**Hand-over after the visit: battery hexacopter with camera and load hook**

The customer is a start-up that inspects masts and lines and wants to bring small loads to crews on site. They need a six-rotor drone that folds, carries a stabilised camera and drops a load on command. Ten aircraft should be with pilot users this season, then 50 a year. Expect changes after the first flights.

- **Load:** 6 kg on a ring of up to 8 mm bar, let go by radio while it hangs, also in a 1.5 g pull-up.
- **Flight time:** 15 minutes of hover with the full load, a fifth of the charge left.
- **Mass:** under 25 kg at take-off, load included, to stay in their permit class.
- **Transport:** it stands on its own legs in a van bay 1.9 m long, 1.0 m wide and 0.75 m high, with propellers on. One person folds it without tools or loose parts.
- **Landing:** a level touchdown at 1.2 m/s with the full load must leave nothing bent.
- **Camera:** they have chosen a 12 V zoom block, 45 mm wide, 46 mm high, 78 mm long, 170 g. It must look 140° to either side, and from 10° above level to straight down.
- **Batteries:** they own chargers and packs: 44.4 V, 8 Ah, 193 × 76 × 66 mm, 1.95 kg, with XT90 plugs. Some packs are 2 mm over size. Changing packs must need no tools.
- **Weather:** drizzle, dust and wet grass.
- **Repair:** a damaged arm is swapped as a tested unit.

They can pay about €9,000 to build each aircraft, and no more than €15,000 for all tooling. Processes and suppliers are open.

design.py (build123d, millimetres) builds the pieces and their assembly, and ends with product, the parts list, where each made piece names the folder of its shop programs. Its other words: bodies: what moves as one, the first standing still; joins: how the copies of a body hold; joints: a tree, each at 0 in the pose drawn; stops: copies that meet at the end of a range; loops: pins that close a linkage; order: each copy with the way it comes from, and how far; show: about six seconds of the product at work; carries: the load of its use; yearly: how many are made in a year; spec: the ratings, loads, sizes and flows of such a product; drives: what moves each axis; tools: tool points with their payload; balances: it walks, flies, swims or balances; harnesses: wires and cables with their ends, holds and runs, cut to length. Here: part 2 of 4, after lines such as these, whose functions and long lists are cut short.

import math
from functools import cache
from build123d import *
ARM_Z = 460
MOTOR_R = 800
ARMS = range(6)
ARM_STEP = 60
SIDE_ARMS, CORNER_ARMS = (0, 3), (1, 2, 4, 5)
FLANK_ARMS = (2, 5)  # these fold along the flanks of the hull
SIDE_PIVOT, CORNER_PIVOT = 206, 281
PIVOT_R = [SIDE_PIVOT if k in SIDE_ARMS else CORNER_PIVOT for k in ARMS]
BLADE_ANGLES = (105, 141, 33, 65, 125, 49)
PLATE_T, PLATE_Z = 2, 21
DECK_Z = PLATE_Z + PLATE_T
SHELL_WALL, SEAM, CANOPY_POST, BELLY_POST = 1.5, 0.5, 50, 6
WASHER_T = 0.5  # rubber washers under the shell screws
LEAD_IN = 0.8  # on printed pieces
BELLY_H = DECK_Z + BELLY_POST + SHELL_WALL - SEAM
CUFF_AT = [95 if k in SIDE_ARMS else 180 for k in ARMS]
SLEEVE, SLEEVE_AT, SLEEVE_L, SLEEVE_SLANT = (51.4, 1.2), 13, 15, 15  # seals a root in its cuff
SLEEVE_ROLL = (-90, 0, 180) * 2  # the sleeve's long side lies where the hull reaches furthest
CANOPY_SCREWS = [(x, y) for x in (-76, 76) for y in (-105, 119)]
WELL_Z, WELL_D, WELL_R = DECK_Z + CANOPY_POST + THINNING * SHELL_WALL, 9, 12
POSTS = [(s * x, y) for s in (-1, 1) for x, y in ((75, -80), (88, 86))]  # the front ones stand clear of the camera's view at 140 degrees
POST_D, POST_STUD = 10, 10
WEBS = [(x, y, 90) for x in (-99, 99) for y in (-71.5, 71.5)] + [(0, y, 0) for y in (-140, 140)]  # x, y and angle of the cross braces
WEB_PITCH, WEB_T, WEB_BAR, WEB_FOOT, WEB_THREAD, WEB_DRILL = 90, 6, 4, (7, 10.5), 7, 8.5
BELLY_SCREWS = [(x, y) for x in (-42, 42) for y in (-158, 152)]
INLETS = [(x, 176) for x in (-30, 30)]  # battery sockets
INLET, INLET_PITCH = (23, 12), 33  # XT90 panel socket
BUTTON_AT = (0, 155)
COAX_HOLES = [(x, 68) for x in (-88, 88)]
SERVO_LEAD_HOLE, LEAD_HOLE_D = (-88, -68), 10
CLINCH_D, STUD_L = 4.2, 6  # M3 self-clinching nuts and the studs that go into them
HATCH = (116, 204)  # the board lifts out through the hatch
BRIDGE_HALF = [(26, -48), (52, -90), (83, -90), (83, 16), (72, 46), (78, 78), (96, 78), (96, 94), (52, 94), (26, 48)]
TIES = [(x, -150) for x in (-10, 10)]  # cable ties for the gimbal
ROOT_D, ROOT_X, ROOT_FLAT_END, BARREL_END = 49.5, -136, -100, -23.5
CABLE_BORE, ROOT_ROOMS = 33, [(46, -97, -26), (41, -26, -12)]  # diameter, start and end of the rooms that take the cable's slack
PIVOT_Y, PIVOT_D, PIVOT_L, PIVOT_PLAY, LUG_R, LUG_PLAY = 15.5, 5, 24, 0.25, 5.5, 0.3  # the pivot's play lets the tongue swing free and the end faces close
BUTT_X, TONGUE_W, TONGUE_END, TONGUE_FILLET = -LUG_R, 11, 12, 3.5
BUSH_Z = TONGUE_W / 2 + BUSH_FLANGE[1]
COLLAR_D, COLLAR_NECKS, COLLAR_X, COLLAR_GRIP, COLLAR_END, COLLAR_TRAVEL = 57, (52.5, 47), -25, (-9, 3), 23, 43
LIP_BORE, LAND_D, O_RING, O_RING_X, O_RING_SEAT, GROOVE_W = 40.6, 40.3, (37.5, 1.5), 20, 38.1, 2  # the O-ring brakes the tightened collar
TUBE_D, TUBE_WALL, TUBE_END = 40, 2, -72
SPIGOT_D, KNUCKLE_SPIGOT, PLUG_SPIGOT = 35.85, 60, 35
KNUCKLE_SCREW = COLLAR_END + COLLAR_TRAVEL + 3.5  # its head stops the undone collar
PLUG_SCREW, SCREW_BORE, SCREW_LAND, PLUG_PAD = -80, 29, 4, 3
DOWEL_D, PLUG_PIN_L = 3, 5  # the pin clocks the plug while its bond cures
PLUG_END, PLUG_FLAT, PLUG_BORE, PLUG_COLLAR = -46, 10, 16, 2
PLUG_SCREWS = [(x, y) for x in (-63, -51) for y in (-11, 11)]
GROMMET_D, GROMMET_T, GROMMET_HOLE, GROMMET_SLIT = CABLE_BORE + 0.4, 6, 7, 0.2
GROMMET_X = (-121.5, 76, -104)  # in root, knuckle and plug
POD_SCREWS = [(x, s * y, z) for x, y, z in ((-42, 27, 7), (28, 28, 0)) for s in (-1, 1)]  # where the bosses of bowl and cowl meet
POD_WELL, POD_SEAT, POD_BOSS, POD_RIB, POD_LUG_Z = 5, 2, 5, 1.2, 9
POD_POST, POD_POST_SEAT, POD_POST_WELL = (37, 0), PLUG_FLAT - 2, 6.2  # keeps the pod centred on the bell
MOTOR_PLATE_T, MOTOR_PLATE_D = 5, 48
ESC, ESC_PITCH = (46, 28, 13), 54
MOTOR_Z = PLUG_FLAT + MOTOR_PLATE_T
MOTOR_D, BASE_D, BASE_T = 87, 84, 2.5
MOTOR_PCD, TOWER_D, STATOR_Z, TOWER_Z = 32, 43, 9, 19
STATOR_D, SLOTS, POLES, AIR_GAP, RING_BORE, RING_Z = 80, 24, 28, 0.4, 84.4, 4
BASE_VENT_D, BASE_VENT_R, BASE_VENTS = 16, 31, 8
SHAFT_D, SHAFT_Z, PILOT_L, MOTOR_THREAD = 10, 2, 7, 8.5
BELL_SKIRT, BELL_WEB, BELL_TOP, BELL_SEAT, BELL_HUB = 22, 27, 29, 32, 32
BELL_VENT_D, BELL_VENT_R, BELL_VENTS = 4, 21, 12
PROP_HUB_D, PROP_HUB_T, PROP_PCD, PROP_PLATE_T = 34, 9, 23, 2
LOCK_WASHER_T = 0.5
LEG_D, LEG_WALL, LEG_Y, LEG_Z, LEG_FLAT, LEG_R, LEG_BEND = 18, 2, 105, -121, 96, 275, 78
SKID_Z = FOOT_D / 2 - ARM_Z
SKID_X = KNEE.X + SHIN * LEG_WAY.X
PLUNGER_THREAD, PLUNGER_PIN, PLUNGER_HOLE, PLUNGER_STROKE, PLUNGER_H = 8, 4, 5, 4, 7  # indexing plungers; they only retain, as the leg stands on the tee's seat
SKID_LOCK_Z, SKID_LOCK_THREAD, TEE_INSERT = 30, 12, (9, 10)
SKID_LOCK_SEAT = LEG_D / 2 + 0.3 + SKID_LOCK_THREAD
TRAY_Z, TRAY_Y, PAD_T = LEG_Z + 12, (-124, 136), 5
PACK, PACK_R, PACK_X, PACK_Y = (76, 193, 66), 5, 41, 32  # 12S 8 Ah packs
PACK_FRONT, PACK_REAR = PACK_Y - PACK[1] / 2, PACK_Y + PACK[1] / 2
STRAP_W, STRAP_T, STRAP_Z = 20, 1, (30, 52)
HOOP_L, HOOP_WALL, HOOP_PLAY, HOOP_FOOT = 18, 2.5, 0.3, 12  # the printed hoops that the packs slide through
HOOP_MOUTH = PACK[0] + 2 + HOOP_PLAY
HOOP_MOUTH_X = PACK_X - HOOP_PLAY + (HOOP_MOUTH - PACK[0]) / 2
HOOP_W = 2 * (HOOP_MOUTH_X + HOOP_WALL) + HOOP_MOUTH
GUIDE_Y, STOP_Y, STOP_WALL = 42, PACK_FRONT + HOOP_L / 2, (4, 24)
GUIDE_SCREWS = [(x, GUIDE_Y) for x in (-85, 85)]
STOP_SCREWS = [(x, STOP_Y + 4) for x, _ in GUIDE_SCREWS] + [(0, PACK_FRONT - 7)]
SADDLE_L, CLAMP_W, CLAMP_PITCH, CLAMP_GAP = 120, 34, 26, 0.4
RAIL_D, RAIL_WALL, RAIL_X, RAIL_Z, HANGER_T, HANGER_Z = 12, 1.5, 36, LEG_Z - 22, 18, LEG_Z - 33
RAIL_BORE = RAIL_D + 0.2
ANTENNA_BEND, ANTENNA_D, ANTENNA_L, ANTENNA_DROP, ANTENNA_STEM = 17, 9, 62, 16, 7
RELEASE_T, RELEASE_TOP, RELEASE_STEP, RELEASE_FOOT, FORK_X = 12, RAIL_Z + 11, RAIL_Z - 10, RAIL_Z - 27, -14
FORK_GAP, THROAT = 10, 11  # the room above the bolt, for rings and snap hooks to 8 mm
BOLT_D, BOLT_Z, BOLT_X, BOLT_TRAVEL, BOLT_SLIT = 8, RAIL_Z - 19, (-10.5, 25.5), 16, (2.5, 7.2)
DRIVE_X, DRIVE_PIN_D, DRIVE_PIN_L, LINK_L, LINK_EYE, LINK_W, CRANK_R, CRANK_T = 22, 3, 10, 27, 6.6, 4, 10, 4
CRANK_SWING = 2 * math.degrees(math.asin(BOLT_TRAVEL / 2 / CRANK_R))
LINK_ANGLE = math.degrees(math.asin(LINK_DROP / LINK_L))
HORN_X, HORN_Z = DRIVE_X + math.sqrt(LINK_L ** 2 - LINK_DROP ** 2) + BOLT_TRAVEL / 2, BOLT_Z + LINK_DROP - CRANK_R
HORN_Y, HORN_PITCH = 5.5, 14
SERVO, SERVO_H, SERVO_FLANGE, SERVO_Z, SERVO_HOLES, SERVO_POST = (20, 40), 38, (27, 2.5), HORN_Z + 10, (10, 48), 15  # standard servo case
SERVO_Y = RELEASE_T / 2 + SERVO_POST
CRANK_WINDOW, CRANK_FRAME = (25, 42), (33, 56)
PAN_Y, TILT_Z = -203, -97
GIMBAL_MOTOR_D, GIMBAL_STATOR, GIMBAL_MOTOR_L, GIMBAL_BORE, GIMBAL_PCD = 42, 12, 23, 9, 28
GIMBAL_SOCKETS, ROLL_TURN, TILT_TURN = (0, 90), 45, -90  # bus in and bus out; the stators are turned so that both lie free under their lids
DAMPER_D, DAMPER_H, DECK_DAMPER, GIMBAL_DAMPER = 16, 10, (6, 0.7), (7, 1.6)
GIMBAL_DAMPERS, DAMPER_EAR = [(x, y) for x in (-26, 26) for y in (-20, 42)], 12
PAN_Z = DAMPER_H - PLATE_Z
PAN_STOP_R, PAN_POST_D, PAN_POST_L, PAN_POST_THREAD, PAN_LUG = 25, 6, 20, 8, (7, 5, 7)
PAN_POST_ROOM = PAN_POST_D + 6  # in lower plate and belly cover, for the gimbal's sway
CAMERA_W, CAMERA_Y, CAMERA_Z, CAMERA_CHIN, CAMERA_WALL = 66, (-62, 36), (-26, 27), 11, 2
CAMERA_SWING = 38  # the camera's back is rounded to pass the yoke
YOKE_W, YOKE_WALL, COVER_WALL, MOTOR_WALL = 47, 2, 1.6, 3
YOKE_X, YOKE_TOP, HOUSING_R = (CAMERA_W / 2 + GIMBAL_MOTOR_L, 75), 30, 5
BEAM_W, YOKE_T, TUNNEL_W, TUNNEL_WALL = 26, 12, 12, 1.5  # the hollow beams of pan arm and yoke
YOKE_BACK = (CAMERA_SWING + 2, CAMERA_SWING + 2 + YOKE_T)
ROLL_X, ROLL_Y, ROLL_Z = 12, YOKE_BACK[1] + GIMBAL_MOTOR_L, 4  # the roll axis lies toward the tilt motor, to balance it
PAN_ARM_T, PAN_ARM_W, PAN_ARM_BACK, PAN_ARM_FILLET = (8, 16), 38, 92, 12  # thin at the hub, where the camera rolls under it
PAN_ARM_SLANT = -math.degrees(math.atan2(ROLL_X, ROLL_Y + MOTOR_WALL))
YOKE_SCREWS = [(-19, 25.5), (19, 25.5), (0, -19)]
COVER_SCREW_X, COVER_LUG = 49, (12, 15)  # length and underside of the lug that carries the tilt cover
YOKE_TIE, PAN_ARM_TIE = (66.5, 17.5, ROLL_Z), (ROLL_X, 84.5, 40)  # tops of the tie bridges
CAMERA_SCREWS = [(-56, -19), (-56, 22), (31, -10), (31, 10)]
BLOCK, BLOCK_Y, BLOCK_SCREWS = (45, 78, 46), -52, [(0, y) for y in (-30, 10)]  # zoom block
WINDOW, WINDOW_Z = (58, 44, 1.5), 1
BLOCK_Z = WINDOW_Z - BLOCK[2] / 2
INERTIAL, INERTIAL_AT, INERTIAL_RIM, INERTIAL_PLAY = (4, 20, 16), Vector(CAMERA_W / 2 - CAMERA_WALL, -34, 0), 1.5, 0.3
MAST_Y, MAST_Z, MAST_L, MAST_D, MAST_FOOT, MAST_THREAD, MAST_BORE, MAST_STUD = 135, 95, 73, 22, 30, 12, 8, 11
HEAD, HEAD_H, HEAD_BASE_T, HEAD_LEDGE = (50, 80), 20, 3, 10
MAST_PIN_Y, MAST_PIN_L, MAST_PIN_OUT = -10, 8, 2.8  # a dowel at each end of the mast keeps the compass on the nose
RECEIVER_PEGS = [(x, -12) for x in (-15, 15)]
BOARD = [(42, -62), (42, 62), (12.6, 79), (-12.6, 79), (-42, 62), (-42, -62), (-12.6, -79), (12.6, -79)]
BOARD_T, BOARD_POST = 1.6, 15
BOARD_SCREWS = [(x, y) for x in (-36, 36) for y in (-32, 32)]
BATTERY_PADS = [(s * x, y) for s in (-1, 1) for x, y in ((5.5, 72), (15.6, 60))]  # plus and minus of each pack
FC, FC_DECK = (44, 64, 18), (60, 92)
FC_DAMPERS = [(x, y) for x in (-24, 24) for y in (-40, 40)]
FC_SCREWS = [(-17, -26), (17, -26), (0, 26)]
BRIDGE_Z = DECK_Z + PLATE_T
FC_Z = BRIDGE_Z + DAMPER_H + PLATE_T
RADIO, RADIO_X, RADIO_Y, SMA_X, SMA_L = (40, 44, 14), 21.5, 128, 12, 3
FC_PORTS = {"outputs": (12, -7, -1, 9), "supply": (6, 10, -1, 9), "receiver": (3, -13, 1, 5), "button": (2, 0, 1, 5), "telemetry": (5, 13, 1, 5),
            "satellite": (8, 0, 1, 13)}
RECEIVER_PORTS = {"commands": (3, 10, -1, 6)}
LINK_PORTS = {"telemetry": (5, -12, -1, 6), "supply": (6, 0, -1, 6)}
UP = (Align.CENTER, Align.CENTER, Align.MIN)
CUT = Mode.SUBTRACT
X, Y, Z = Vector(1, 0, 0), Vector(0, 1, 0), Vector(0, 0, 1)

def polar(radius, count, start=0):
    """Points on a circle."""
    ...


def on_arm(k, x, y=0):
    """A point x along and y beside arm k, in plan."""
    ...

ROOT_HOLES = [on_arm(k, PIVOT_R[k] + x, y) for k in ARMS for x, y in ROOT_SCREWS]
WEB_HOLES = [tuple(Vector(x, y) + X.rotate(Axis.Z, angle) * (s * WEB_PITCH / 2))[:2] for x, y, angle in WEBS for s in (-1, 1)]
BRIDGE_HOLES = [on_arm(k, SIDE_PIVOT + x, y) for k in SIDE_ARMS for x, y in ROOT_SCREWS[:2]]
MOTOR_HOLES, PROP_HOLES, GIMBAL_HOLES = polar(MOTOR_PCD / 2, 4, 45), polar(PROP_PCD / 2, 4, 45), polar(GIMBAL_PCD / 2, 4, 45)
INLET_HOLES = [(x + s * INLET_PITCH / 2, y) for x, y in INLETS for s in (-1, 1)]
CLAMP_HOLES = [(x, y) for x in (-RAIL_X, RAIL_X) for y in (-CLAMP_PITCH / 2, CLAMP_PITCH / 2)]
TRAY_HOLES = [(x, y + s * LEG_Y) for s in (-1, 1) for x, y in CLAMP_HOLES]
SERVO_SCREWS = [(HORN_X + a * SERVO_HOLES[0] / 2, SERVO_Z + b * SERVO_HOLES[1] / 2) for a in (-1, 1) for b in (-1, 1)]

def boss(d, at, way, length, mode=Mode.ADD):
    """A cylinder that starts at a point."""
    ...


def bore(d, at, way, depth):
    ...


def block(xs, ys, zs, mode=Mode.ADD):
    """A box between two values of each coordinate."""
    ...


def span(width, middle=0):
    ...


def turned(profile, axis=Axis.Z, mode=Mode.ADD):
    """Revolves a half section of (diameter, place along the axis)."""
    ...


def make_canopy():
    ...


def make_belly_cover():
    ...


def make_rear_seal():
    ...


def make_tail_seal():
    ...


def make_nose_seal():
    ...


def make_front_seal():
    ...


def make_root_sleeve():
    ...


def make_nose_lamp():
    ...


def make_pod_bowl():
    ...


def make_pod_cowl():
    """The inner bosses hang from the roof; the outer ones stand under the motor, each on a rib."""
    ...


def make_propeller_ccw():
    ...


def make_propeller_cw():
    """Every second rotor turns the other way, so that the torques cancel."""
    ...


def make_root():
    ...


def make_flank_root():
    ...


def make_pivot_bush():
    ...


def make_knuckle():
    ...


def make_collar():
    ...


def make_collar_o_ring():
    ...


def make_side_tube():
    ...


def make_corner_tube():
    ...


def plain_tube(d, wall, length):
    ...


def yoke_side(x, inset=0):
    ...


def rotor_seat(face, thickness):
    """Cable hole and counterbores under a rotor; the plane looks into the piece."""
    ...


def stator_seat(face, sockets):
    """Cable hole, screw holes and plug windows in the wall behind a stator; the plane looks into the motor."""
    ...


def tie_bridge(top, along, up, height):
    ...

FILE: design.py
def yoke_way():
    """In plan, from the roll axis round the camera's corner into the side housing."""
    x, y = YOKE_X[1] - YOKE_T / 2, YOKE_BACK[1] - YOKE_T / 2
    with BuildLine() as middle:
        FilletPolyline((ROLL_X - TUNNEL_W / 2, y), (x, y), (x, YOKE_W / 2 - 2 * YOKE_WALL), radius=y - YOKE_W / 2)
    return middle.wire()


def yoke_beam(inset):
    middle = yoke_way()
    with BuildSketch(Plane.XY.offset(ROLL_Z)) as plan:
        trace(middle, YOKE_T - 2 * inset)
    return plan.sketch


COVER_SCREWS = [(Vector(COVER_SCREW_X, 8, YOKE_TOP), Z), (Vector(COVER_SCREW_X, YOKE_W / 2, 21), Y)]


def make_yoke():
    inner, outer = YOKE_X
    floor, (lug, underside) = inner + MOTOR_WALL, COVER_LUG
    with BuildPart() as yoke:
        extrude(yoke_side(inner, COVER_WALL + 0.15), -lug)
        chamfer(yoke.faces().sort_by(Axis.X)[0].edges(), LEAD_IN)
        split(bisect_by=Plane.XY.offset(underside))
        bore(GIMBAL_MOTOR_D + 1.4, (inner, 0, 0), -X, lug)
        extrude(yoke_side(inner), outer - inner)
        extrude(yoke_beam(0), BEAM_W / 2, both=True)
        boss(PAN_ARM_W, (ROLL_X, YOKE_BACK[0], ROLL_Z), Y, YOKE_T)
        extrude(yoke_side(floor, YOKE_WALL), outer - floor, mode=CUT)
        extrude(yoke_beam(TUNNEL_WALL), TUNNEL_W / 2, both=True, mode=CUT)
        rotor_seat(Plane((ROLL_X, YOKE_BACK[1], ROLL_Z), x_dir=X, z_dir=-Y), YOKE_T)
        stator_seat(Plane((inner, 0, 0), x_dir=Z.rotate(Axis.X, -TILT_TURN), z_dir=-X), GIMBAL_SOCKETS)
        tie_bridge(YOKE_TIE, Y, X, YOKE_TIE[0] - floor)
        for y, z in YOKE_SCREWS:
            boss(6, (floor, y, z), X, outer - floor)
            bore(1.7, (outer, y, z), -X, 9)
        for at, out in COVER_SCREWS:
            bore(1.7, at, -out, 11)
    return yoke.part


def make_tilt_cover():
    """A sleeve round the tilt motor, between yoke and camera."""
    xs = (CAMERA_W / 2 + 1.5, YOKE_X[0])
    with BuildPart() as cover:
        extrude(yoke_side(xs[0]), xs[1] - xs[0])
        extrude(yoke_side(xs[0], COVER_WALL), xs[1] - xs[0], mode=CUT)
        for at, out in COVER_SCREWS:
            bore(2.5, at, -out, COVER_WALL)
    return cover.part


def make_yoke_lid():
    with BuildPart() as lid:
        extrude(yoke_side(YOKE_X[1]), YOKE_WALL)
        chamfer(lid.faces().sort_by(Axis.X)[-1].edges(), 0.8)
        for y, z in YOKE_SCREWS:
            bore(2.5, (YOKE_X[1], y, z), X, YOKE_WALL)
    return lid.part


def camera_back(x, inset):
    with BuildSketch(Plane.YZ.offset(x)) as side:
        SlotCenterPoint((CAMERA_Y[0], 0), (0, 0), 2 * (CAMERA_SWING - inset))
    return side.sketch


def camera_form(wall):
    w, low, high = CAMERA_W / 2 - wall, CAMERA_Z[0] + wall / 2, CAMERA_Z[1] - wall
    with BuildPart() as form:
        with BuildSketch(Plane.XZ.offset(-CAMERA_Y[0] - 1.5 * wall)) as face:
            with BuildLine():
                Polyline((-w, low), (-w, high), (w, high), (w, low))
                ThreePointArc((w, low), (0, CAMERA_Z[0] - CAMERA_CHIN + wall), (-w, low))
            make_face()
            fillet(face.vertices(), 3 - wall)
        extrude(amount=CAMERA_Y[0] - CAMERA_Y[1] + 2.5 * wall)
        extrude(camera_back(0, wall), CAMERA_W, both=True, mode=Mode.INTERSECT)
    return form.part


LID_X = 3 - CAMERA_W / 2


def make_camera_case():
    with BuildPart() as case:
        add(camera_form(0))
        add(camera_form(CAMERA_WALL), mode=CUT)
        split(bisect_by=Plane.YZ.offset(LID_X))
        boss(GIMBAL_PCD + 8, (CAMERA_W / 2 - 3, 0, 0), X, 2)
        with BuildSketch(Plane(INERTIAL_AT, x_dir=Y, z_dir=-X)):
            for grow, mode in ((INERTIAL_PLAY + INERTIAL_RIM, Mode.ADD), (INERTIAL_PLAY, CUT)):
                RectangleRounded(INERTIAL[1] + 2 * grow, INERTIAL[2] + 2 * grow, 1 + grow, mode=mode)
        extrude(amount=INERTIAL_RIM)
        bore(GIMBAL_BORE + 2, (0, 0, 0), X, CAMERA_W)
        for y, z in GIMBAL_HOLES:
            bore(2.8, (0, y, z), X, CAMERA_W)
        for y, z in CAMERA_SCREWS:
            boss(6.6, (LID_X, y, z), X, 7)
            bore(1.7, (LID_X, y, z), X, 7)
        for x, y in BLOCK_SCREWS:
            boss(9, (x, y, BLOCK_Z), -Z, 14)
            bore(2.8, (x, y, BLOCK_Z), -Z, 2)
            bore(5.6, (x, y, BLOCK_Z - 2), -Z, 15)
        with BuildSketch(Plane.XZ.offset(-CAMERA_Y[0])):
            with Locations((0, WINDOW_Z)):
                RectangleRounded(WINDOW[0] + 0.4, WINDOW[1] + 0.4, 3)
        extrude(amount=-WINDOW[2], mode=CUT)
        bore(38, (0, CAMERA_Y[0], WINDOW_Z), Y, 4)
    return case.part


def make_camera_lid():
    with BuildPart() as lid:
        add(camera_form(0))
        extrude(camera_back(LID_X, -0.5), -CAMERA_W / 2 - LID_X, taper=45, mode=Mode.INTERSECT)
        for y, z in CAMERA_SCREWS:
            bore(2.5, (LID_X, y, z), -X, 3)
    return lid.part


def make_camera_window():
    with BuildPart() as window:
        with BuildSketch(Plane.XZ):
            RectangleRounded(*WINDOW[:2], 3)
        extrude(amount=-WINDOW[2])
    return window.part


def gh_socket(pins, mouth, out, row):
    """The recess for a JST GH plug."""
    with Locations(Plane(mouth, x_dir=row, z_dir=out)):
        Box(1.25 * pins + 1.6, 4.5, 3.2, align=(Align.CENTER, Align.CENTER, Align.MAX), mode=CUT)


def make_zoom_block():
    w, length, h = BLOCK
    with BuildPart() as zoom:
        block(span(w), (BLOCK_Y, BLOCK_Y + length), span(h, WINDOW_Z))
        chamfer(zoom.edges().filter_by(Axis.Y), 3)
        bore(36, (0, BLOCK_Y, WINDOW_Z), Y, 2)
        gh_socket(6, (w / 2, 0, 0), X, Y)
        for x, y in BLOCK_SCREWS:
            bore(2.5, (x, y, BLOCK_Z), Z, 5)
    return zoom.part


def make_inertial_unit():
    with BuildPart() as unit:
        Box(*INERTIAL, align=(Align.MAX, Align.CENTER, Align.CENTER))
        fillet(unit.edges().filter_by(Axis.X), 1)
    return unit.part


def make_gimbal_stator():
    with BuildPart() as stator:
        turned([(GIMBAL_BORE, 0), (GIMBAL_MOTOR_D - 1, 0), (GIMBAL_MOTOR_D, 0.5), (GIMBAL_MOTOR_D, GIMBAL_STATOR), (15, GIMBAL_STATOR), (15, 3), (GIMBAL_BORE, 3)])
        for x, y in GIMBAL_HOLES:
            bore(2.5, (x, y, 0), Z, 5)
        for angle in GIMBAL_SOCKETS:
            gh_socket(4, X.rotate(Axis.Z, angle) * (GIMBAL_PCD / 2), -Z, Y.rotate(Axis.Z, angle))
    return stator.part


def make_gimbal_rotor():
    with BuildPart() as rotor:
        turned([(GIMBAL_BORE, 3), (14.95, 3), (14.95, GIMBAL_STATOR + 0.4), (GIMBAL_MOTOR_D, GIMBAL_STATOR + 0.4),
                (GIMBAL_MOTOR_D, GIMBAL_MOTOR_L - 1), (GIMBAL_MOTOR_D - 2, GIMBAL_MOTOR_L), (GIMBAL_BORE, GIMBAL_MOTOR_L)])
        for x, y in GIMBAL_HOLES:
            bore(2.5, (x, y, GIMBAL_MOTOR_L), -Z, 5)
    return rotor.part


def round_holes(*groups):
    """Cuts groups of (diameter, places) out of the sketch."""
    for d, places in groups:
        with Locations(*places):
            Circle(d / 2, mode=CUT)


def windows(size, radius, places):
    with Locations(*places):
        RectangleRounded(*size, radius, mode=CUT)


def make_gimbal_plate():
    with BuildPart() as plate:
        with BuildSketch():
            (x, front), (_, rear), edge = *GIMBAL_DAMPERS[2:], DAMPER_EAR / 2
            half = [(x + edge, front - edge), (x + edge, rear + edge), (x - edge, rear + edge), (x - edge, PAN_STOP_R + edge)]
            fillet(Polygon(*half, *[(-x, y) for x, y in half[::-1]], align=None).vertices(), 5)
            round_holes((GIMBAL_BORE + 3, [(0, 0)]), (2.8, GIMBAL_HOLES), (GIMBAL_DAMPER[0], GIMBAL_DAMPERS), (3.2, [(0, PAN_STOP_R)]))
            windows((10, 8), 1, [(0, GIMBAL_PCD / 2)])
        extrude(amount=PLATE_T)
    return plate.part


PAN_POST_ENDS = [(Z * 0, Z), (Z * PAN_POST_L, -Z)]


def make_pan_stop_post():
    with BuildPart() as post:
        Cylinder(PAN_POST_D / 2, PAN_POST_L, align=UP)
        chamfer(post.edges().filter_by(GeomType.CIRCLE), 0.3)
        for end, inward in PAN_POST_ENDS:
            bore(3, end, inward, PAN_POST_THREAD)
    return post.part


def make_cable_bush():
    neck = GIMBAL_BORE + 2.8
    with BuildPart() as bush:
        turned([(8, 0.2 - PLATE_T), (neck, 0.2 - PLATE_T), (neck, 0), (15, 0), (15, 1.5), (8, 1.5)])
        fillet(bush.faces().sort_by(Axis.Z)[-1].edges(), 1)
    return bush.part



def plate_outline(nose=(), tail=()):
    edge = CORNER_PIVOT + ROOT_FLAT_END - 0.5
    side = SIDE_PIVOT + ROOT_FLAT_END - 0.5
    half = [*nose, on_arm(5, edge, -22), on_arm(5, edge, 12), (side, -90), (side, 90), on_arm(1, edge, -12), on_arm(1, edge, 22), *tail]
    outline = Polygon(*half, *[(-x, y) for x, y in half[::-1]], align=None)
    fillet(outline.vertices(), 5)


UNDERSIDE_NUTS = BOARD_SCREWS + INLET_HOLES
LOWER_NUTS = UNDERSIDE_NUTS + BELLY_SCREWS


def make_lower_plate():
    with BuildPart() as plate:
        with BuildSketch():
            plate_outline(nose=[(30, -231), (60, -186)], tail=[(52, 195)])
            round_holes((4.3, ROOT_HOLES), (5.3, POSTS), (3.2, WEB_HOLES), (CLINCH_D, LOWER_NUTS), (12.3, [BUTTON_AT]), (LEAD_HOLE_D, COAX_HOLES + [SERVO_LEAD_HOLE]),
                        (GIMBAL_MOTOR_D + 5, [(0, PAN_Y)]), (PAN_POST_ROOM, [(0, PAN_Y + PAN_STOP_R)]),
                        (GIMBAL_DAMPER[0], [(x, PAN_Y + y) for x, y in GIMBAL_DAMPERS]))
            windows((INLET[0] + 0.5, INLET[1] + 0.5), 1, INLETS)
            windows((2.5, 4), 1, [(x + s, y) for x, y in TIES for s in span(7)])
            round_holes((30, [(0, y) for y in (-110, -55, 55, 110)]))  # air for the board
        extrude(amount=PLATE_T)
    return plate.part


def make_upper_plate():
    with BuildPart() as plate:
        with BuildSketch():
            plate_outline()
            round_holes((4.3, ROOT_HOLES), (5.3, POSTS), (3.2, WEB_HOLES), (CLINCH_D, CANOPY_SCREWS), (LEAD_HOLE_D, COAX_HOLES))
            windows(HATCH, 10, [(0, 0)])
        extrude(amount=PLATE_T)
    return plate.part


def make_hatch_bridge():
    """Screwed to the side roots and the spacers, it keeps the hatch from racking, and carries the flight controller."""
    with BuildPart() as bridge:
        with BuildSketch():
            half = BRIDGE_HALF
            fillet(Polygon(*half, *[(-x, y) for x, y in half[::-1]], align=None).vertices(), 5)
            round_holes((4.3, BRIDGE_HOLES), (5.3, POSTS), (DECK_DAMPER[0], FC_DAMPERS))
        extrude(amount=PLATE_T)
    return bridge.part


WEB_TAPS = [((x, s * PLATE_Z, WEB_T / 2), Y * -s) for x in span(WEB_PITCH) for s in (-1, 1)]


def make_hub_web():
    """Braces the plates against each other between two roots, so that the hub is a closed box."""
    with BuildPart() as web:
        with BuildSketch():
            y = PLATE_Z - WEB_FOOT[1] / 2
            with GridLocations(WEB_PITCH, 2 * y, 2, 2):
                Rectangle(*WEB_FOOT)
            for s in (-1, 1):
                SlotCenterPoint((0, 0), (WEB_PITCH / 2, s * y), WEB_BAR)
        extrude(amount=WEB_T)
        for at, inward in WEB_TAPS:
            bore(3, at, inward, WEB_THREAD)
            bore(2.5, at, inward, WEB_DRILL)
    return web.part


def make_mast_washer():
    """Backs the canopy out to the wall of the mast's seat."""
    with BuildPart() as washer:
        with BuildSketch():
            Circle(MAST_FOOT / 2 - 0.5)
            round_holes((MAST_THREAD + 0.5, [(0, 0)]), (DOWEL_D + 0.4, [(0, -MAST_PIN_Y)]))
        extrude(amount=PLATE_T)
    return washer.part


def make_plate_spacer():
    with BuildPart() as spacer:
        Cylinder(POST_D / 2, 2 * PLATE_Z)
        chamfer(spacer.edges().filter_by(GeomType.CIRCLE), 0.4)
        for s in (-1, 1):
            bore(5, (0, 0, s * PLATE_Z), Z * -s, POST_STUD)
            bore(4.2, (0, 0, s * PLATE_Z), Z * -s, POST_STUD + 3)
    return spacer.part


POST_L = -DECK_Z - TRAY_Z - PLATE_T


def make_tray_post():
    with BuildPart() as post:
        turned([(0, 0), (POST_D - 0.8, 0), (POST_D, 0.4), (POST_D, POST_L), (5, POST_L), (5, POST_L + POST_STUD - 0.6), (3.8, POST_L + POST_STUD), (0, POST_L + POST_STUD)])
        bore(5, (0, 0, 0), Z, POST_STUD)
        bore(4.2, (0, 0, 0), Z, POST_STUD + 3)
        bore(3, (0, -POST_D / 2, POST_L - 20), Y, POST_D)  # for a tommy bar
    return post.part


def make_controller_deck():
    with BuildPart() as deck:
        with BuildSketch():
            RectangleRounded(*FC_DECK, 6)
            round_holes((DECK_DAMPER[0], FC_DAMPERS), (2.8, FC_SCREWS))
            windows((24, 40), 6, [(0, 0)])
        extrude(amount=PLATE_T)
    return deck.part


def cased_unit(size, ports, aerial=None):
    with BuildPart() as unit:
        with BuildSketch():
            RectangleRounded(*size[:2], 2)
        extrude(amount=size[2])
        chamfer(unit.faces().sort_by(Axis.Z)[-1].edges(), 1)
        for pins, x, end, z in ports.values():
            gh_socket(pins, (x, end * size[1] / 2, z), Y * end, X)
        if aerial:
            boss(6.35, (aerial, -size[1] / 2, size[2] / 2), -Y, SMA_L)  # SMA jack, without the thread that its plug covers
    return unit.part


def make_flight_controller():
    with BuildPart() as controller:
        add(cased_unit(FC, FC_PORTS))
        for x, y in FC_SCREWS:
            bore(2.5, (x, y, 0), Z, 5)
    return controller.part


def make_command_receiver():
    return cased_unit(RADIO, RECEIVER_PORTS, -SMA_X)


def make_data_link():
    with BuildPart() as radio:
        add(cased_unit(RADIO, LINK_PORTS, SMA_X))
        with Locations((0, 0, RADIO[2])):
            with GridLocations(5, 0, 7, 1):
                Box(2.5, RADIO[1], 4, mode=CUT)
    return radio.part


def make_satellite_receiver():
    with BuildPart() as receiver:
        Box(34, 40, 1.6, align=UP)
        Box(25, 25, 6, align=UP)
        for x, y in RECEIVER_PEGS:
            bore(2.2, (x, y, 0), Z, 1.6)
    return receiver.part


def make_power_board():
    with BuildPart() as board:
        with BuildSketch():
            Polygon(*BOARD, align=None)
            round_holes((3.2, BOARD_SCREWS), (4.4, BATTERY_PADS))
        extrude(amount=BOARD_T)
    return board.part


def make_battery_socket():
    with BuildPart() as socket:
        with BuildSketch():
            RectangleRounded(INLET_PITCH + 7, 16, 4)
            round_holes((3.2, [(s * INLET_PITCH / 2, 0) for s in (-1, 1)]))
        extrude(amount=2)
        with BuildSketch(Plane.XY.offset(-10)):
            RectangleRounded(*INLET, 1.5)
        extrude(amount=14)
        for x in (-5.5, 5.5):
            boss(5.5, (x, 0, 4), Z, 4)
    return socket.part


def make_arming_button():
    with BuildPart() as button:
        turned([(0, -7.5), (9, -7.5), (9, -6), (13, -6), (15, -4), (15, 0), (12, 0), (12, 11), (9, 11), (9, 15), (0, 15)])
    return button.part


# Battery tray, leg clamps and load release

def make_battery_tray():
    with BuildPart() as tray:
        with BuildSketch():
            wide, y = POSTS[-1][0] + 8, POSTS[-1][1] + 8
            half = [(16, TRAY_Y[0] + 9), (RAIL_X - 3, TRAY_Y[0]), (SADDLE_L / 2 - 10, TRAY_Y[0]), (wide, -70), (wide, y), (SADDLE_L / 2 + 18, TRAY_Y[1])]  # cut back in front for the camera's view
            fillet(Polygon(*half, *[(-x, y) for x, y in half[::-1]], align=None).vertices(), 6)
            round_holes((5.3, POSTS), (4.3, TRAY_HOLES), (LEAD_HOLE_D, [SERVO_LEAD_HOLE]), (3.2, STOP_SCREWS + GUIDE_SCREWS))
            windows((54, 52), 10, [(x, y) for x in (-PACK_X, PACK_X) for y in (-34, PACK_Y)])
        extrude(amount=PLATE_T)
    return tray.part


def make_battery_pad():
    with BuildPart() as pad:
        with BuildSketch():
            RectangleRounded(PACK[0] - 4, PACK[1] - 4, 5)
            windows((20, 10), 4, [(0, y - PACK_Y) for y in span(CLAMP_PITCH, LEG_Y)])
        extrude(amount=PAD_T)
    return pad.part


def make_battery():
    with BuildPart() as pack:
        Box(*PACK, align=UP)
        fillet(pack.edges(), PACK_R)
    return pack.part


def make_battery_strap():
    """Sewn round one rear post, drawn across the packs' ends, and closed on itself round the other post."""
    posts = [(x, y) for x, y in POSTS if y > 0]
    corners = [(s * (PACK_X + PACK[0] / 2 - PACK_R), PACK_REAR - PACK_R) for s in (1, -1)]
    with BuildPart() as strap:
        with BuildSketch():
            for grow, mode in ((STRAP_T, Mode.ADD), (0, CUT)):
                with BuildSketch(mode=mode):
                    Polygon(*posts, *corners, align=None)
                    offset(amount=PACK_R + grow)
            split(bisect_by=Plane.XZ.offset(-posts[0][1]), keep=Keep.BOTTOM)
            with Locations(*posts):
                Circle(POST_D / 2 + STRAP_T)
            round_holes((POST_D, posts))
        extrude(amount=STRAP_W / 2, both=True)
    return strap.part


def pack_hoop(y, screws):
    """A frame with a mouth for each pack, flared toward the tail; z counts from the tray."""
    top = PAD_T + PACK[2] + HOOP_PLAY
    front, rear = span(HOOP_L, y)
    with BuildPart() as hoop:
        block(span(HOOP_W), (front, rear), (0, top + HOOP_WALL))
        fillet(hoop.edges().filter_by(Axis.Y).group_by(Axis.Z)[-1], PACK_R + HOOP_WALL)
        for x, at in screws:
            boss(10, (x, at, 0), Z, HOOP_FOOT)
        for x in (-HOOP_MOUTH_X, HOOP_MOUTH_X):
            for at, flare in ((front, 0), (rear - 4, 0), (rear, 1.2)):
                with BuildSketch(Plane.XZ.offset(-at)):
                    with Locations((x, 0)):
                        RectangleRounded(HOOP_MOUTH + 2 * flare, 2 * (top + flare), PACK_R + flare)
            loft(ruled=True, mode=CUT)
    return hoop.part


def make_pack_guide():
    with BuildPart() as guide:
        add(pack_hoop(GUIDE_Y, GUIDE_SCREWS))
        for x, y in GUIDE_SCREWS:
            bore(2.3, (x, y, 0), Z, HOOP_FOOT)
    return guide.part


def make_pack_stop():
    thick, high = STOP_WALL
    with BuildPart() as stop:
        add(pack_hoop(STOP_Y, STOP_SCREWS))
        block(span(HOOP_W), (PACK_FRONT - thick, PACK_FRONT), (0, high))
        bore(LEAD_HOLE_D + 4, (*SERVO_LEAD_HOLE, 0), Z, 2)  # clears the lip of the servo lead's grommet
        for x, y in STOP_SCREWS:
            bore(2.3, (x, y, 0), Z, HOOP_FOOT)
    return stop.part


def saddle_plan():
    with BuildSketch() as plan:
        quarter = [(14, LEG_D / 2 + 2), (RAIL_X - 7, CLAMP_W / 2), (RAIL_X + 9, CLAMP_W / 2), (SADDLE_L / 2, LEG_D / 2 + 2)]
        half = [(x, -y) for x, y in quarter] + quarter[::-1]
        corners = Polygon(*half, *[(-x, y) for x, y in half[::-1]], align=None).vertices().sort_by(lambda v: abs(v.X))
        fillet(corners[4:], 1.5)
        fillet(plan.vertices().sort_by(lambda v: abs(v.X))[:4], 10)
    return plan.sketch


def make_leg_saddle():
    """The origin lies on the arch's centre line."""
    with BuildPart() as saddle:
        extrude(Pos(0, 0, CLAMP_GAP) * saddle_plan(), TRAY_Z - LEG_Z - CLAMP_GAP)
        bore(LEG_D, (-SADDLE_L / 2, 0, 0), X, SADDLE_L)
        for x, y in CLAMP_HOLES:
            bore(4.3, (x, y, 0), Z, LEG_D)
    return saddle.part


def hanger_side():
    """Its flanks are upright, so that the drill for the rail starts and ends square."""
    with BuildSketch() as side:
        half = [(CLAMP_W / 2, HANGER_Z), (CLAMP_W / 2, LEG_Z - CLAMP_GAP)]
        Polygon(*half, *[(-y, z) for y, z in half[::-1]], align=None)
        fillet(side.vertices().sort_by(Axis.Y)[:2], 4)
        round_holes((LEG_D, [(0, LEG_Z)]))
    return side.sketch


def make_rail_hanger():
    with BuildPart() as hanger:
        extrude(Plane.YZ * hanger_side(), HANGER_T / 2, both=True)
        bore(RAIL_BORE, (0, -CLAMP_W / 2, RAIL_Z), Y, CLAMP_W)
        bore(4, (0, 0, RAIL_Z), -Z, 20)
        for y in span(CLAMP_PITCH):
            bore(4, (0, y, LEG_Z - CLAMP_GAP), -Z, 9)
            bore(3.3, (0, y, LEG_Z - CLAMP_GAP), -Z, 12)
    return hanger.part


def make_rail():
    return plain_tube(RAIL_D, RAIL_WALL, 2 * LEG_Y + CLAMP_W)


RELEASE_END = -RAIL_X - 10
RELEASE_SET_SCREWS = (-X, -Z)
PIN_SLOT = (BOLT_TRAVEL + DRIVE_PIN_D, DRIVE_PIN_D + 0.2)


def release_face():
    (left, right), low = span(CRANK_FRAME[0], HORN_X), SERVO_Z - CRANK_FRAME[1] / 2
    with BuildSketch() as face:
        Polygon((RELEASE_END, RELEASE_TOP), (RELEASE_END, RELEASE_STEP), (FORK_X, RELEASE_STEP), (FORK_X, RELEASE_FOOT), (left, RELEASE_FOOT),
                (left, low), (right, low), (right, RELEASE_TOP), align=None)
        fillet(face.vertices(), 3.5)
        windows((FORK_GAP, 2 * (BOLT_Z + BOLT_D / 2 + THROAT - RELEASE_FOOT)), 3.5, [(0, RELEASE_FOOT)])
        windows(CRANK_WINDOW, 3.5, [(HORN_X, SERVO_Z)])
    return face.sketch


def make_release_body():
    with BuildPart() as body:
        extrude(Plane.XZ * release_face(), RELEASE_T / 2, both=True)
        for x in (-RAIL_X, RAIL_X):
            bore(RAIL_BORE, (x, -RELEASE_T / 2, RAIL_Z), Y, RELEASE_T)
        for out in RELEASE_SET_SCREWS:
            bore(4, (-RAIL_X, 0, RAIL_Z), out, 12)
        for x, z in SERVO_SCREWS:
            bore(3, (x, -RELEASE_T / 2, z), Y, RELEASE_T)
        bore(BOLT_D, (FORK_X, 0, BOLT_Z), X, HORN_X - FORK_X)
        with BuildSketch(Plane.XZ):
            with Locations((DRIVE_X + BOLT_TRAVEL / 2, BOLT_Z)):
                SlotOverall(*PIN_SLOT)
        extrude(amount=RELEASE_T, mode=CUT)
    return body.part


BOLT_OUTSIDE = [(BOLT_D - 2, BOLT_X[0]), (BOLT_D - 0.06, BOLT_X[0] + 1), (BOLT_D - 0.06, BOLT_X[1])]


def make_release_bolt():
    width, depth = BOLT_SLIT
    with BuildPart() as bolt:
        turned([(0, BOLT_X[0]), *BOLT_OUTSIDE, (0, BOLT_X[1])], Axis.X)
        block((BOLT_X[1] - depth, BOLT_X[1]), span(width), span(BOLT_D), CUT)
        bore(DRIVE_PIN_D - 0.02, (DRIVE_X, -BOLT_D, 0), Y, 2 * BOLT_D)
    return bolt.part


HORN_HOLES, LINK_EYES = [(x, 0) for x in span(HORN_PITCH)], [(0, 0), (LINK_L, 0)]
LINK_BORE = DRIVE_PIN_D + 0.03


def make_release_link():
    with BuildPart() as link:
        with BuildSketch() as plan:
            Rectangle(LINK_L, LINK_W, align=(Align.MIN, Align.CENTER))
            with Locations(*LINK_EYES):
                Circle(LINK_EYE / 2)
            fillet(plan.vertices().filter_by(lambda v: abs(v.Y) > 1), 2)
            round_holes((LINK_BORE, LINK_EYES))
        extrude(amount=PLATE_T)
    return link.part


def make_release_crank():
    with BuildPart() as crank:
        with BuildSketch():
            Polygon(*HORN_HOLES, (0, CRANK_R - 0.5), align=None)
            offset(amount=4.5)
            round_holes((3.4, HORN_HOLES), (DRIVE_PIN_D - 0.02, [(0, CRANK_R)]))
        extrude(amount=CRANK_T)
        with Locations(*[(x, y, CRANK_T - 1.7) for x, y in HORN_HOLES]):
            Cone(1.7, 3.4, 1.7, align=UP, mode=CUT)
    return crank.part

def make_servo_case():
    under, t = SERVO_FLANGE
    with BuildPart() as case:
        with BuildSketch(Plane.XZ.offset(-SERVO_Y - t - under)):
            with Locations((HORN_X, SERVO_Z)):
                RectangleRounded(*SERVO, 2.5)
        extrude(amount=SERVO_H)
        block(span(18, HORN_X), (SERVO_Y, SERVO_Y + t), span(55, SERVO_Z))
        for x, z in SERVO_SCREWS:
            bore(3.4, (x, SERVO_Y, z), Y, t)
        bore(6, (HORN_X, HORN_Y + 10, HORN_Z), -Y, 10)
    return case.part


def make_servo_horn():
    with BuildPart() as horn:
        turned([(0, 0), (20, 0), (20, -3), (5.95, -3), (5.95, -10), (0, -10)])
        for x, y in HORN_HOLES:
            bore(3, (x, y, 0), -Z, 3)
    return horn.part


# Arm tip and motor

def make_tube_plug():
    start = TUBE_END - PLUG_SPIGOT
    with BuildPart() as plug:
        turned([(CABLE_BORE + 1, start), (SPIGOT_D - 1, start), (SPIGOT_D, start + 0.5), (SPIGOT_D, TUBE_END), (TUBE_D - 0.5, TUBE_END), (TUBE_D - 0.5, PLUG_END),
                (PLUG_BORE, PLUG_END), (PLUG_BORE, TUBE_END - 2), (SCREW_BORE, TUBE_END - 2), (SCREW_BORE, PLUG_SCREW - SCREW_LAND),
                (CABLE_BORE, PLUG_SCREW - SCREW_LAND - 2), (CABLE_BORE, start + 0.5)], Axis.X)
        block((TUBE_END + PLUG_COLLAR, PLUG_END), span(TUBE_D), (PLUG_FLAT, TUBE_D), CUT)
        block((TUBE_END + PLUG_COLLAR, PLUG_END), span(TUBE_D), (-TUBE_D, 0), CUT)
        for x, y in PLUG_SCREWS:
            bore(3, (x, y, 0), Z, PLUG_FLAT)
        bore(3, (PLUG_SCREW, 0, 0), -Z, TUBE_D)
        bore(DOWEL_D + 0.1, (PLUG_SCREW, 0, 0), Z, TUBE_D)
    return plug.part


def make_grommet():
    """Slit, so that it goes onto a finished lead; the bore that holds it squeezes the slit shut."""
    with BuildPart() as grommet:
        with BuildSketch():
            Circle(GROMMET_D / 2)
            round_holes((GROMMET_HOLE, [(0, 0)]))
            Rectangle(CABLE_BORE, GROMMET_SLIT, align=(Align.MIN, Align.CENTER), mode=CUT)
        extrude(amount=GROMMET_T)
    return grommet.part


ESC_HOLES = [(x, 0) for x in span(ESC_PITCH)]


def make_motor_plate():
    start = TUBE_END + PLUG_COLLAR + 0.5
    with BuildPart() as plate:
        with BuildSketch():
            Circle(MOTOR_PLATE_D / 2)
            with Locations((start, 0)):
                RectangleRounded(-start, 33, 3, align=(Align.MIN, Align.CENTER))
            SlotOverall(ESC_PITCH + 12, 14)
            SlotCenterPoint(ESC_HOLES[1], POD_POST, 11)
            round_holes((3.4, PLUG_SCREWS), (4.5, MOTOR_HOLES), (3, ESC_HOLES + [POD_POST]), (14, [(0, 0)]))
        extrude(amount=MOTOR_PLATE_T)
        with Locations(*MOTOR_HOLES):
            Cone(4.5, 2.25, 2.25, align=UP, mode=CUT)
    return plate.part


def make_speed_controller():
    with BuildPart() as esc:
        block(span(ESC[0]), span(ESC[1]), (-ESC[2], 0))
        fillet(esc.edges().filter_by(Axis.Z), 2)
        with BuildSketch():
            SlotOverall(ESC_PITCH + 8, 10)
            round_holes((3.2, ESC_HOLES))
        extrude(amount=-2.2)
    return esc.part


def make_stator():
    """The fixed half of the lift motor; its bearings are not drawn."""
    stack = TOWER_Z - STATOR_Z
    with BuildPart() as stator:
        with BuildSketch():
            Circle(BASE_D / 2)
            round_holes((BASE_VENT_D, polar(BASE_VENT_R, BASE_VENTS)))
        extrude(amount=BASE_T)
        boss(TOWER_D, (0, 0, 0), Z, STATOR_Z)
        with BuildSketch(Plane.XY.offset(STATOR_Z)):
            Circle(STATOR_D / 2)
            Circle(STATOR_D / 2 - 1.6, mode=CUT)
            with PolarLocations(STATOR_D / 2, SLOTS, 180 / SLOTS):
                Rectangle(6, 2, mode=CUT)
            with PolarLocations(31.5, SLOTS):
                Rectangle(15, 3.4)
            Circle(25)
        extrude(amount=stack)
        with Locations((0, 0, STATOR_Z + stack / 2)):
            with PolarLocations(32, SLOTS):
                Box(11, 6.4, stack + 5)
        bore(SHAFT_D + 0.05, (0, 0, 0), Z, TOWER_Z)
        for x, y in MOTOR_HOLES:
            bore(4, (x, y, 0), Z, MOTOR_THREAD)
    return stator.part


def make_bell():
    """The turning half of the lift motor, with its magnets and shaft."""
    top = BELL_SEAT + PILOT_L
    with BuildPart() as bell:
        turned([(0, SHAFT_Z), (SHAFT_D, SHAFT_Z), (SHAFT_D, TOWER_Z), (SHAFT_D + 3, TOWER_Z), (SHAFT_D + 3, BELL_SKIRT), (BELL_HUB, BELL_SKIRT), (BELL_HUB, BELL_WEB),
                (RING_BORE, BELL_WEB), (RING_BORE, RING_Z), (MOTOR_D, RING_Z), (MOTOR_D, BELL_WEB + 0.5), (MOTOR_D - 4, BELL_TOP), (BELL_HUB, BELL_TOP),
                (BELL_HUB, BELL_SEAT), (SHAFT_D, BELL_SEAT), (SHAFT_D, top - 0.8), (SHAFT_D - 1.6, top), (0, top)])
        with BuildSketch(Plane.XY.offset(STATOR_Z - 1)):
            with PolarLocations(STATOR_D / 2 + AIR_GAP, POLES):
                Rectangle(2.2, 7, align=(Align.MIN, Align.CENTER))
        extrude(amount=TOWER_Z - STATOR_Z + 2)
        for d, places in ((3, PROP_HOLES), (BELL_VENT_D, polar(BELL_VENT_R, BELL_VENTS))):
            with Locations(*places):
                Cylinder(d / 2, BELL_SEAT, align=UP, mode=CUT)
    return bell.part


def ring(inside, outside, height):
    with BuildPart() as part:
        turned([(inside, 0), (outside, 0), (outside, height), (inside, height)])
    return part.part


def make_propeller_plate():
    with BuildPart() as plate:
        with BuildSketch():
            Circle(BELL_HUB / 2)
            round_holes((3.2, PROP_HOLES), (6, [(0, 0)]))
        extrude(amount=PROP_PLATE_T)
    return plate.part


# Standard parts

def key_socket(across, top, depth):
    with BuildSketch(Plane.XY.offset(top)) as socket:
        RegularPolygon(across / 2, 6, major_radius=False)
    extrude(socket.sketch, -depth, mode=CUT)


def shank(d, length):
    return [(0, -length), (0.77 * d, -length), (d, 0.12 * d - length)]


def button_screw(d, length):
    """ISO 7380"""
    with BuildPart() as screw:
        turned(shank(d, length) + [(d, 0), (1.9 * d, 0), (1.9 * d, 0.08 * d), (1.73 * d, 0.22 * d), (1.3 * d, 0.42 * d), (0.77 * d, 0.55 * d), (0, 0.55 * d)])
        key_socket({2.5: 1.5, 3: 2, 4: 2.5, 5: 3}[d], 0.55 * d, 0.33 * d)
    return screw.part


def cap_screw(d, length):
    """ISO 4762"""
    with BuildPart() as screw:
        turned(shank(d, length) + [(d, 0), (1.5 * d + 1, 0), (1.5 * d + 1, 0.9 * d), (1.5 * d + 0.5, d), (0, d)])
        key_socket({3: 2.5, 4: 3}[d], d, 0.55 * d)
    return screw.part


def countersunk_screw(d, length):
    """ISO 10642"""
    with BuildPart() as screw:
        turned(shank(d, length) + [(d, -0.62 * d), (2.24 * d, 0), (0, 0)])
        key_socket({3: 2, 4: 2.5}[d], 0, 0.44 * d)
    return screw.part


def set_screw(d, length):
    """ISO 4026"""
    with BuildPart() as screw:
        turned(shank(d, length) + [(d, 0), (0, 0)])
        key_socket(d / 2, 0, 0.39 * length)
    return screw.part


def tapping_screw(d, length):
    with BuildPart() as screw:
        turned([(0, -length), (0.2 * d, -length), (d, 0.8 * d - length), (d, 0), (1.9 * d, 0), (1.9 * d, 0.48 * d), (1.25 * d, 0.83 * d), (0, 0.83 * d)])
        for a, b in ((d, 0.5), (0.5, d)):
            block(span(a), span(b), (0.38 * d, d), CUT)
    return screw.part


def dowel(d, length):
    with BuildPart() as pin:
        Cylinder(d / 2, length, align=UP)
        chamfer(pin.edges().filter_by(GeomType.CIRCLE), 0.3)
    return pin.part


def make_clinch_nut():
    with BuildPart() as nut:
        turned([(3, -0.9), (CLINCH_D, -0.9), (CLINCH_D, 0), (6.3, 0), (6.3, 1.5), (3, 1.5)])
    return nut.part


def make_tee_insert():
    return ring(PLUNGER_THREAD, TEE_INSERT[0], -TEE_INSERT[1])


def make_plate_grommet():
    d, lip = LEAD_HOLE_D, 1.5
    with BuildPart() as grommet:
        turned([(7, -lip), (d + 3, -lip), (d + 3, 0), (d, 0), (d, PLATE_T), (d + 3, PLATE_T), (d + 3, PLATE_T + lip), (7, PLATE_T + lip)])
    return grommet.part


def lock_washer(d):
    return ring(d + 0.2, 1.5 * d + 1, LOCK_WASHER_T)


def make_shell_washer():
    return ring(3, 7, WASHER_T)


def make_wave_washer():
    return ring(13, 24, WASHER_T)


def make_pivot_wave_washer():
    return ring(5.3, 10, WASHER_T)


def make_thin_nut():
    with BuildPart() as nut:
        with BuildSketch():
            RegularPolygon(9, 6, major_radius=False)
        extrude(amount=6)
        turned([(12, 0), (18, 0), (21, 1.2), (21, 4.8), (18, 6), (12, 6)], mode=Mode.INTERSECT)
    return nut.part


def socket_depth(length):
    return min(length - 1.5, 5.3)


def standoff(length):
    with BuildPart() as post:
        with BuildSketch():
            RegularPolygon(2.75, 6, major_radius=False)
        extrude(amount=length)
        boss(3, (0, 0, 0), -Z, STUD_L)
        bore(3, (0, 0, length), -Z, socket_depth(length))
    return post.part


def ball_damper(neck, wall):
    """Buttons into a plate at each end."""
    lip, hole, middle = neck / 2 + 1.5, neck / 2 - 1.25, DAMPER_H / 2
    with BuildPart() as damper:
        with BuildSketch(Plane.XZ):
            with BuildLine():
                ThreePointArc((lip, 0), (DAMPER_D / 2, middle), (lip, DAMPER_H))
                ThreePointArc((lip - wall / 3, wall), (DAMPER_D / 2 - wall, middle), (lip - wall / 3, DAMPER_H - wall))
                end = [(lip, 0), (neck / 2, 0), (neck / 2, -PLATE_T), (lip, -PLATE_T), (lip - 0.8, -PLATE_T - 1.5), (hole, -PLATE_T - 1.5), (hole, wall), (lip - wall / 3, wall)]
                Polyline(*end)
                Polyline(*[(r, DAMPER_H - z) for r, z in end])
            make_face()
        revolve(axis=Axis.Z)
    return damper.part


# Places

HUB = Pos(0, 0, ARM_Z)
HINGES = [HUB * Rot(0, 0, ARM_STEP * k) * Pos(PIVOT_R[k], 0, 0) for k in ARMS]
TIPS = [HUB * Rot(0, 0, ARM_STEP * k) * Pos(MOTOR_R, 0, 0) for k in ARMS]
MOTORS = [tip * Pos(0, 0, MOTOR_Z) for tip in TIPS]
ROTORS = [MOTORS[k] * Rot(0, 0, BLADE_ANGLES[k] - ARM_STEP * k) for k in ARMS]
DOWN, TO_X, FROM_X, TO_Y, FROM_Y = Rot(180, 0, 0), Rot(0, 90, 0), Rot(0, -90, 0), Rot(-90, 0, 0), Rot(90, 0, 0)
SIDES = (-1, 1)
PAN = HUB * Pos(0, PAN_Y, 0)
CAMERA = PAN * Pos(0, 0, TILT_Z)
GIMBAL_MOTORS = [PAN * Pos(0, 0, PAN_Z) * Rot(0, 0, 90) * DOWN, CAMERA * Pos(ROLL_X, ROLL_Y, ROLL_Z) * FROM_Y * Rot(0, 0, ROLL_TURN),
                 CAMERA * Pos(YOKE_X[0], 0, 0) * FROM_X * Rot(0, 0, TILT_TURN)]
GIMBAL_ROTORS = [motor * Rot(0, 0, -turn) for motor, turn in zip(GIMBAL_MOTORS, (PAN_ARM_SLANT, ROLL_TURN, TILT_TURN))]
MAST = HUB * Pos(0, MAST_Y, MAST_Z)
MAST_TOP = MAST * Pos(0, 0, MAST_L)
TEES = [HUB * Pos(s * SKID_X, t * LEG_Y, SKID_Z) * Rot(0, s * (LEG_BEND - 90), 0) for s in SIDES for t in SIDES]
PROP_SEATS = [r * Pos(x, y, BELL_SEAT + PROP_HUB_T + PROP_PLATE_T) for r in ROTORS for x, y in PROP_HOLES]
CLINCHED = [(plate, [HUB * Pos(x, y, z) * side for x, y in spots]) for plate, spots, z, side in (
    ("Lower plate-1", UNDERSIDE_NUTS, -DECK_Z, DOWN), ("Lower plate-1", BELLY_SCREWS, -PLATE_Z, Rot()),
    ("Upper plate-1", CANOPY_SCREWS, PLATE_Z, DOWN))]
LEAD_GROMMETS = [(plate, HUB * Pos(x, y, z)) for plate, spots, z in (
    ("Lower plate-1", COAX_HOLES + [SERVO_LEAD_HOLE], -DECK_Z), ("Battery tray-1", [SERVO_LEAD_HOLE], TRAY_Z), ("Upper plate-1", COAX_HOLES, PLATE_Z)) for x, y in spots]
CONTROLLER = HUB * Pos(0, 0, FC_Z)
RADIOS = [HUB * Pos(s * RADIO_X, RADIO_Y, DECK_Z) for s in SIDES]
HORN = HUB * Pos(HORN_X, HORN_Y, HORN_Z) * FROM_Y * Rot(0, 0, CRANK_SWING / 2)
LINK = HUB * Pos(DRIVE_X, 0, BOLT_Z) * FROM_Y * Rot(0, 0, -LINK_ANGLE)
PIVOTS = [hinge * Pos(0, PIVOT_Y, 0) for hinge in HINGES]
SKID_LOCKS = [t * Pos(0, SKID_LOCK_SEAT, SKID_LOCK_Z) * TO_Y for t in TEES]
SLEEVES = [HUB * Rot(0, 0, ARM_STEP * k) * Pos(CUFF_AT[k] + SLEEVE_AT, 0, 0) * Rot(SLEEVE_ROLL[k], 0, 0) for k in ARMS]
SEAMS = [HUB * Pos(0, 0, -SEAM / 2) * Rot(0, turn, 0) for turn in (0, 180)]
MAST_SEATS = [MAST * Pos(0, 0, -SHELL_WALL - PLATE_T) * DOWN, MAST_TOP * Pos(0, 0, HEAD_BASE_T)]


def on_leg(angle, under=0):
    """x and z of a point on the leg's bend."""
    a = math.radians(angle)
    return LEG_FLAT + (LEG_R - under) * math.sin(a), LEG_Z - LEG_R + (LEG_R - under) * math.cos(a)


HOLDERS = [HUB * Pos(0, LEG_Y, 0) * Rot(0, 0, turn) * Pos(on_leg(ANTENNA_BEND)[0], 0, on_leg(ANTENNA_BEND)[1]) for turn in (180, 0)]

if __name__ == "__main__":
    m25x6, m3x6, m3x8, m4x8, m5x10 = (button_screw(*size) for size in ((2.5, 6), (3, 6), (3, 8), (4, 8), (5, 10)))
    case_screw, thin_nut, washer = tapping_screw(2.2, 9.5), make_thin_nut(), make_shell_washer()
    clinch_nut = make_clinch_nut()

    def copies(piece, places):
        return [place * piece for place in places]

    assembly = Compound(children=[
        HUB * Pos(0, 0, -DECK_Z) * make_lower_plate(),  # Lower plate-1
        HUB * Pos(0, 0, PLATE_Z) * make_upper_plate(),  # Upper plate-1
        HUB * Pos(0, 0, DECK_Z) * make_hatch_bridge(),  # Hatch bridge-1
        *copies(button_screw(4, 10), [HUB * Pos(x, y, BRIDGE_Z) for x, y in BRIDGE_HOLES]),  # Bridge screw
        *copies(clinch_nut, [place for _, places in CLINCHED for place in places]),  # Clinch nut
        *copies(make_plate_grommet(), [place for _, place in LEAD_GROMMETS]),  # Plate grommet
        *copies(make_plate_spacer(), [HUB * Pos(x, y, 0) for x, y in POSTS]),  # Plate spacer
        *copies(button_screw(5, 12), [HUB * Pos(x, y, BRIDGE_Z) for x, y in POSTS]),  # Spacer screw
        *copies(make_hub_web(), [HUB * Pos(x, y, 0) * Rot(0, 0, angle) * FROM_Y * Pos(0, 0, -WEB_T / 2) for x, y, angle in WEBS]),  # Hub web
        *copies(m3x8, [HUB * Pos(x, y, 0) * side * Pos(0, 0, DECK_Z) for side in (DOWN, Rot()) for x, y in WEB_HOLES]),  # Web screw
        *copies(make_root(), [HINGES[k] for k in ARMS if k not in FLANK_ARMS]),  # Root
        *copies(make_flank_root(), [HINGES[k] for k in FLANK_ARMS]),  # Flank root
        *copies(make_root_sleeve(), SLEEVES),  # Root sleeve
        *copies(m4x8, [HUB * Pos(x, y, -DECK_Z) * DOWN for x, y in ROOT_HOLES]),  # Lower root screw
        *copies(m4x8, [HUB * Pos(x, y, DECK_Z) for x, y in ROOT_HOLES if (x, y) not in BRIDGE_HOLES]),  # Upper root screw
        *copies(make_pivot_bush(), [p * side * Pos(0, 0, TONGUE_W / 2) for p in PIVOTS for side in (DOWN, Rot())]),  # Pivot bush
        *copies(make_pivot_wave_washer(), [p * Pos(0, 0, BUSH_Z) for p in PIVOTS]),  # Pivot wave washer
        *copies(dowel(PIVOT_D, PIVOT_L), [p * Pos(0, 0, -PIVOT_L / 2) for p in PIVOTS]),  # Pivot pin
        *copies(make_knuckle(), HINGES),  # Knuckle
        *copies(make_collar(), HINGES),  # Collar
        *copies(make_collar_o_ring(), [h * Pos(O_RING_X, 0, 0) * TO_X for h in HINGES]),  # Collar ring
        *copies(make_side_tube(), [HINGES[k] * Pos(COLLAR_END, 0, 0) for k in SIDE_ARMS]),  # Side tube
        *copies(make_corner_tube(), [HINGES[k] * Pos(COLLAR_END, 0, 0) for k in CORNER_ARMS]),  # Corner tube
        *copies(cap_screw(4, 6), [h * Pos(KNUCKLE_SCREW, 0, -TUBE_D / 2) * DOWN for h in HINGES]),  # Knuckle screw
        *copies(make_grommet(), [p * Pos(x, 0, 0) * TO_X for places, x in zip((HINGES, HINGES, TIPS), GROMMET_X) for p in places]),  # Grommet
        *copies(make_tube_plug(), TIPS),  # Tube plug
        *copies(dowel(DOWEL_D, PLUG_PIN_L), [t * Pos(PLUG_SCREW, 0, TUBE_D / 2) * DOWN for t in TIPS]),  # Plug pin
        *copies(m3x8, [t * Pos(PLUG_SCREW, 0, -TUBE_D / 2 - PLUG_PAD) * DOWN for t in TIPS]),  # Plug screw
        *copies(make_motor_plate(), [t * Pos(0, 0, PLUG_FLAT) for t in TIPS]),  # Motor plate
        *copies(button_screw(3, 12), [m * Pos(x, y, 0) for m in MOTORS for x, y in PLUG_SCREWS]),  # Motor plate screw
        *copies(countersunk_screw(4, 12), [t * Pos(x, y, PLUG_FLAT) * DOWN for t in TIPS for x, y in MOTOR_HOLES]),  # Motor screw
        *copies(make_speed_controller(), [t * Pos(0, 0, PLUG_FLAT) for t in TIPS]),  # Speed controller
        *copies(m3x6, [t * Pos(x, y, PLUG_FLAT - 2.2) * DOWN for t in TIPS for x, y in ESC_HOLES]),  # Controller screw
        *copies(make_pod_bowl(), TIPS),  # Pod bowl
        *copies(make_pod_cowl(), TIPS),  # Pod cowl
        *copies(case_screw, [t * Pos(x, y, z - POD_SEAT) * DOWN for t in TIPS for x, y, z in POD_SCREWS]),  # Pod screw
        *copies(m3x6, [t * Pos(*POD_POST, POD_POST_SEAT) * DOWN for t in TIPS]),  # Pod post screw
        *copies(make_stator(), MOTORS),  # Stator
        *copies(make_bell(), ROTORS),  # Bell
        *copies(make_propeller_ccw(), [r * Pos(0, 0, BELL_SEAT) for r in ROTORS[::2]]),  # Propeller CCW
        *copies(make_propeller_cw(), [r * Pos(0, 0, BELL_SEAT) for r in ROTORS[1::2]]),  # Propeller CW
        *copies(make_propeller_plate(), [r * Pos(0, 0, BELL_SEAT + PROP_HUB_T) for r in ROTORS]),  # Propeller plate
        *copies(lock_washer(3), PROP_SEATS),  # Propeller lock washer
        *copies(cap_screw(3, 18), [seat * Pos(0, 0, LOCK_WASHER_T) for seat in PROP_SEATS]),  # Propeller screw
        HUB * make_canopy(),  # Canopy-1
        HUB * make_nose_lamp(),  # Nose lamp-1
        *copies(standoff(CANOPY_POST), [HUB * Pos(x, y, DECK_Z) for x, y in CANOPY_SCREWS]),  # Canopy standoff
        *copies(washer, [HUB * Pos(x, y, WELL_Z) for x, y in CANOPY_SCREWS]),  # Canopy washer
        *copies(m3x6, [HUB * Pos(x, y, WELL_Z + WASHER_T) for x, y in CANOPY_SCREWS]),  # Canopy screw
        HUB * Pos(0, 0, -SEAM) * Rot(0, 180, 0) * make_belly_cover(),  # Belly cover-1
        SEAMS[0] * make_nose_seal(),  # Nose seal-1
        SEAMS[0] * make_tail_seal(),  # Tail seal-1
        *copies(make_front_seal(), SEAMS),  # Front seal
        *copies(make_rear_seal(), SEAMS),  # Rear seal
        *copies(standoff(BELLY_POST), [HUB * Pos(x, y, -DECK_Z) * DOWN for x, y in BELLY_SCREWS]),  # Belly standoff
        *copies(washer, [HUB * Pos(x, y, -BELLY_H - SEAM) * DOWN for x, y in BELLY_SCREWS]),  # Belly washer
        *copies(m3x6, [HUB * Pos(x, y, -BELLY_H - SEAM - WASHER_T) * DOWN for x, y in BELLY_SCREWS]),  # Belly screw
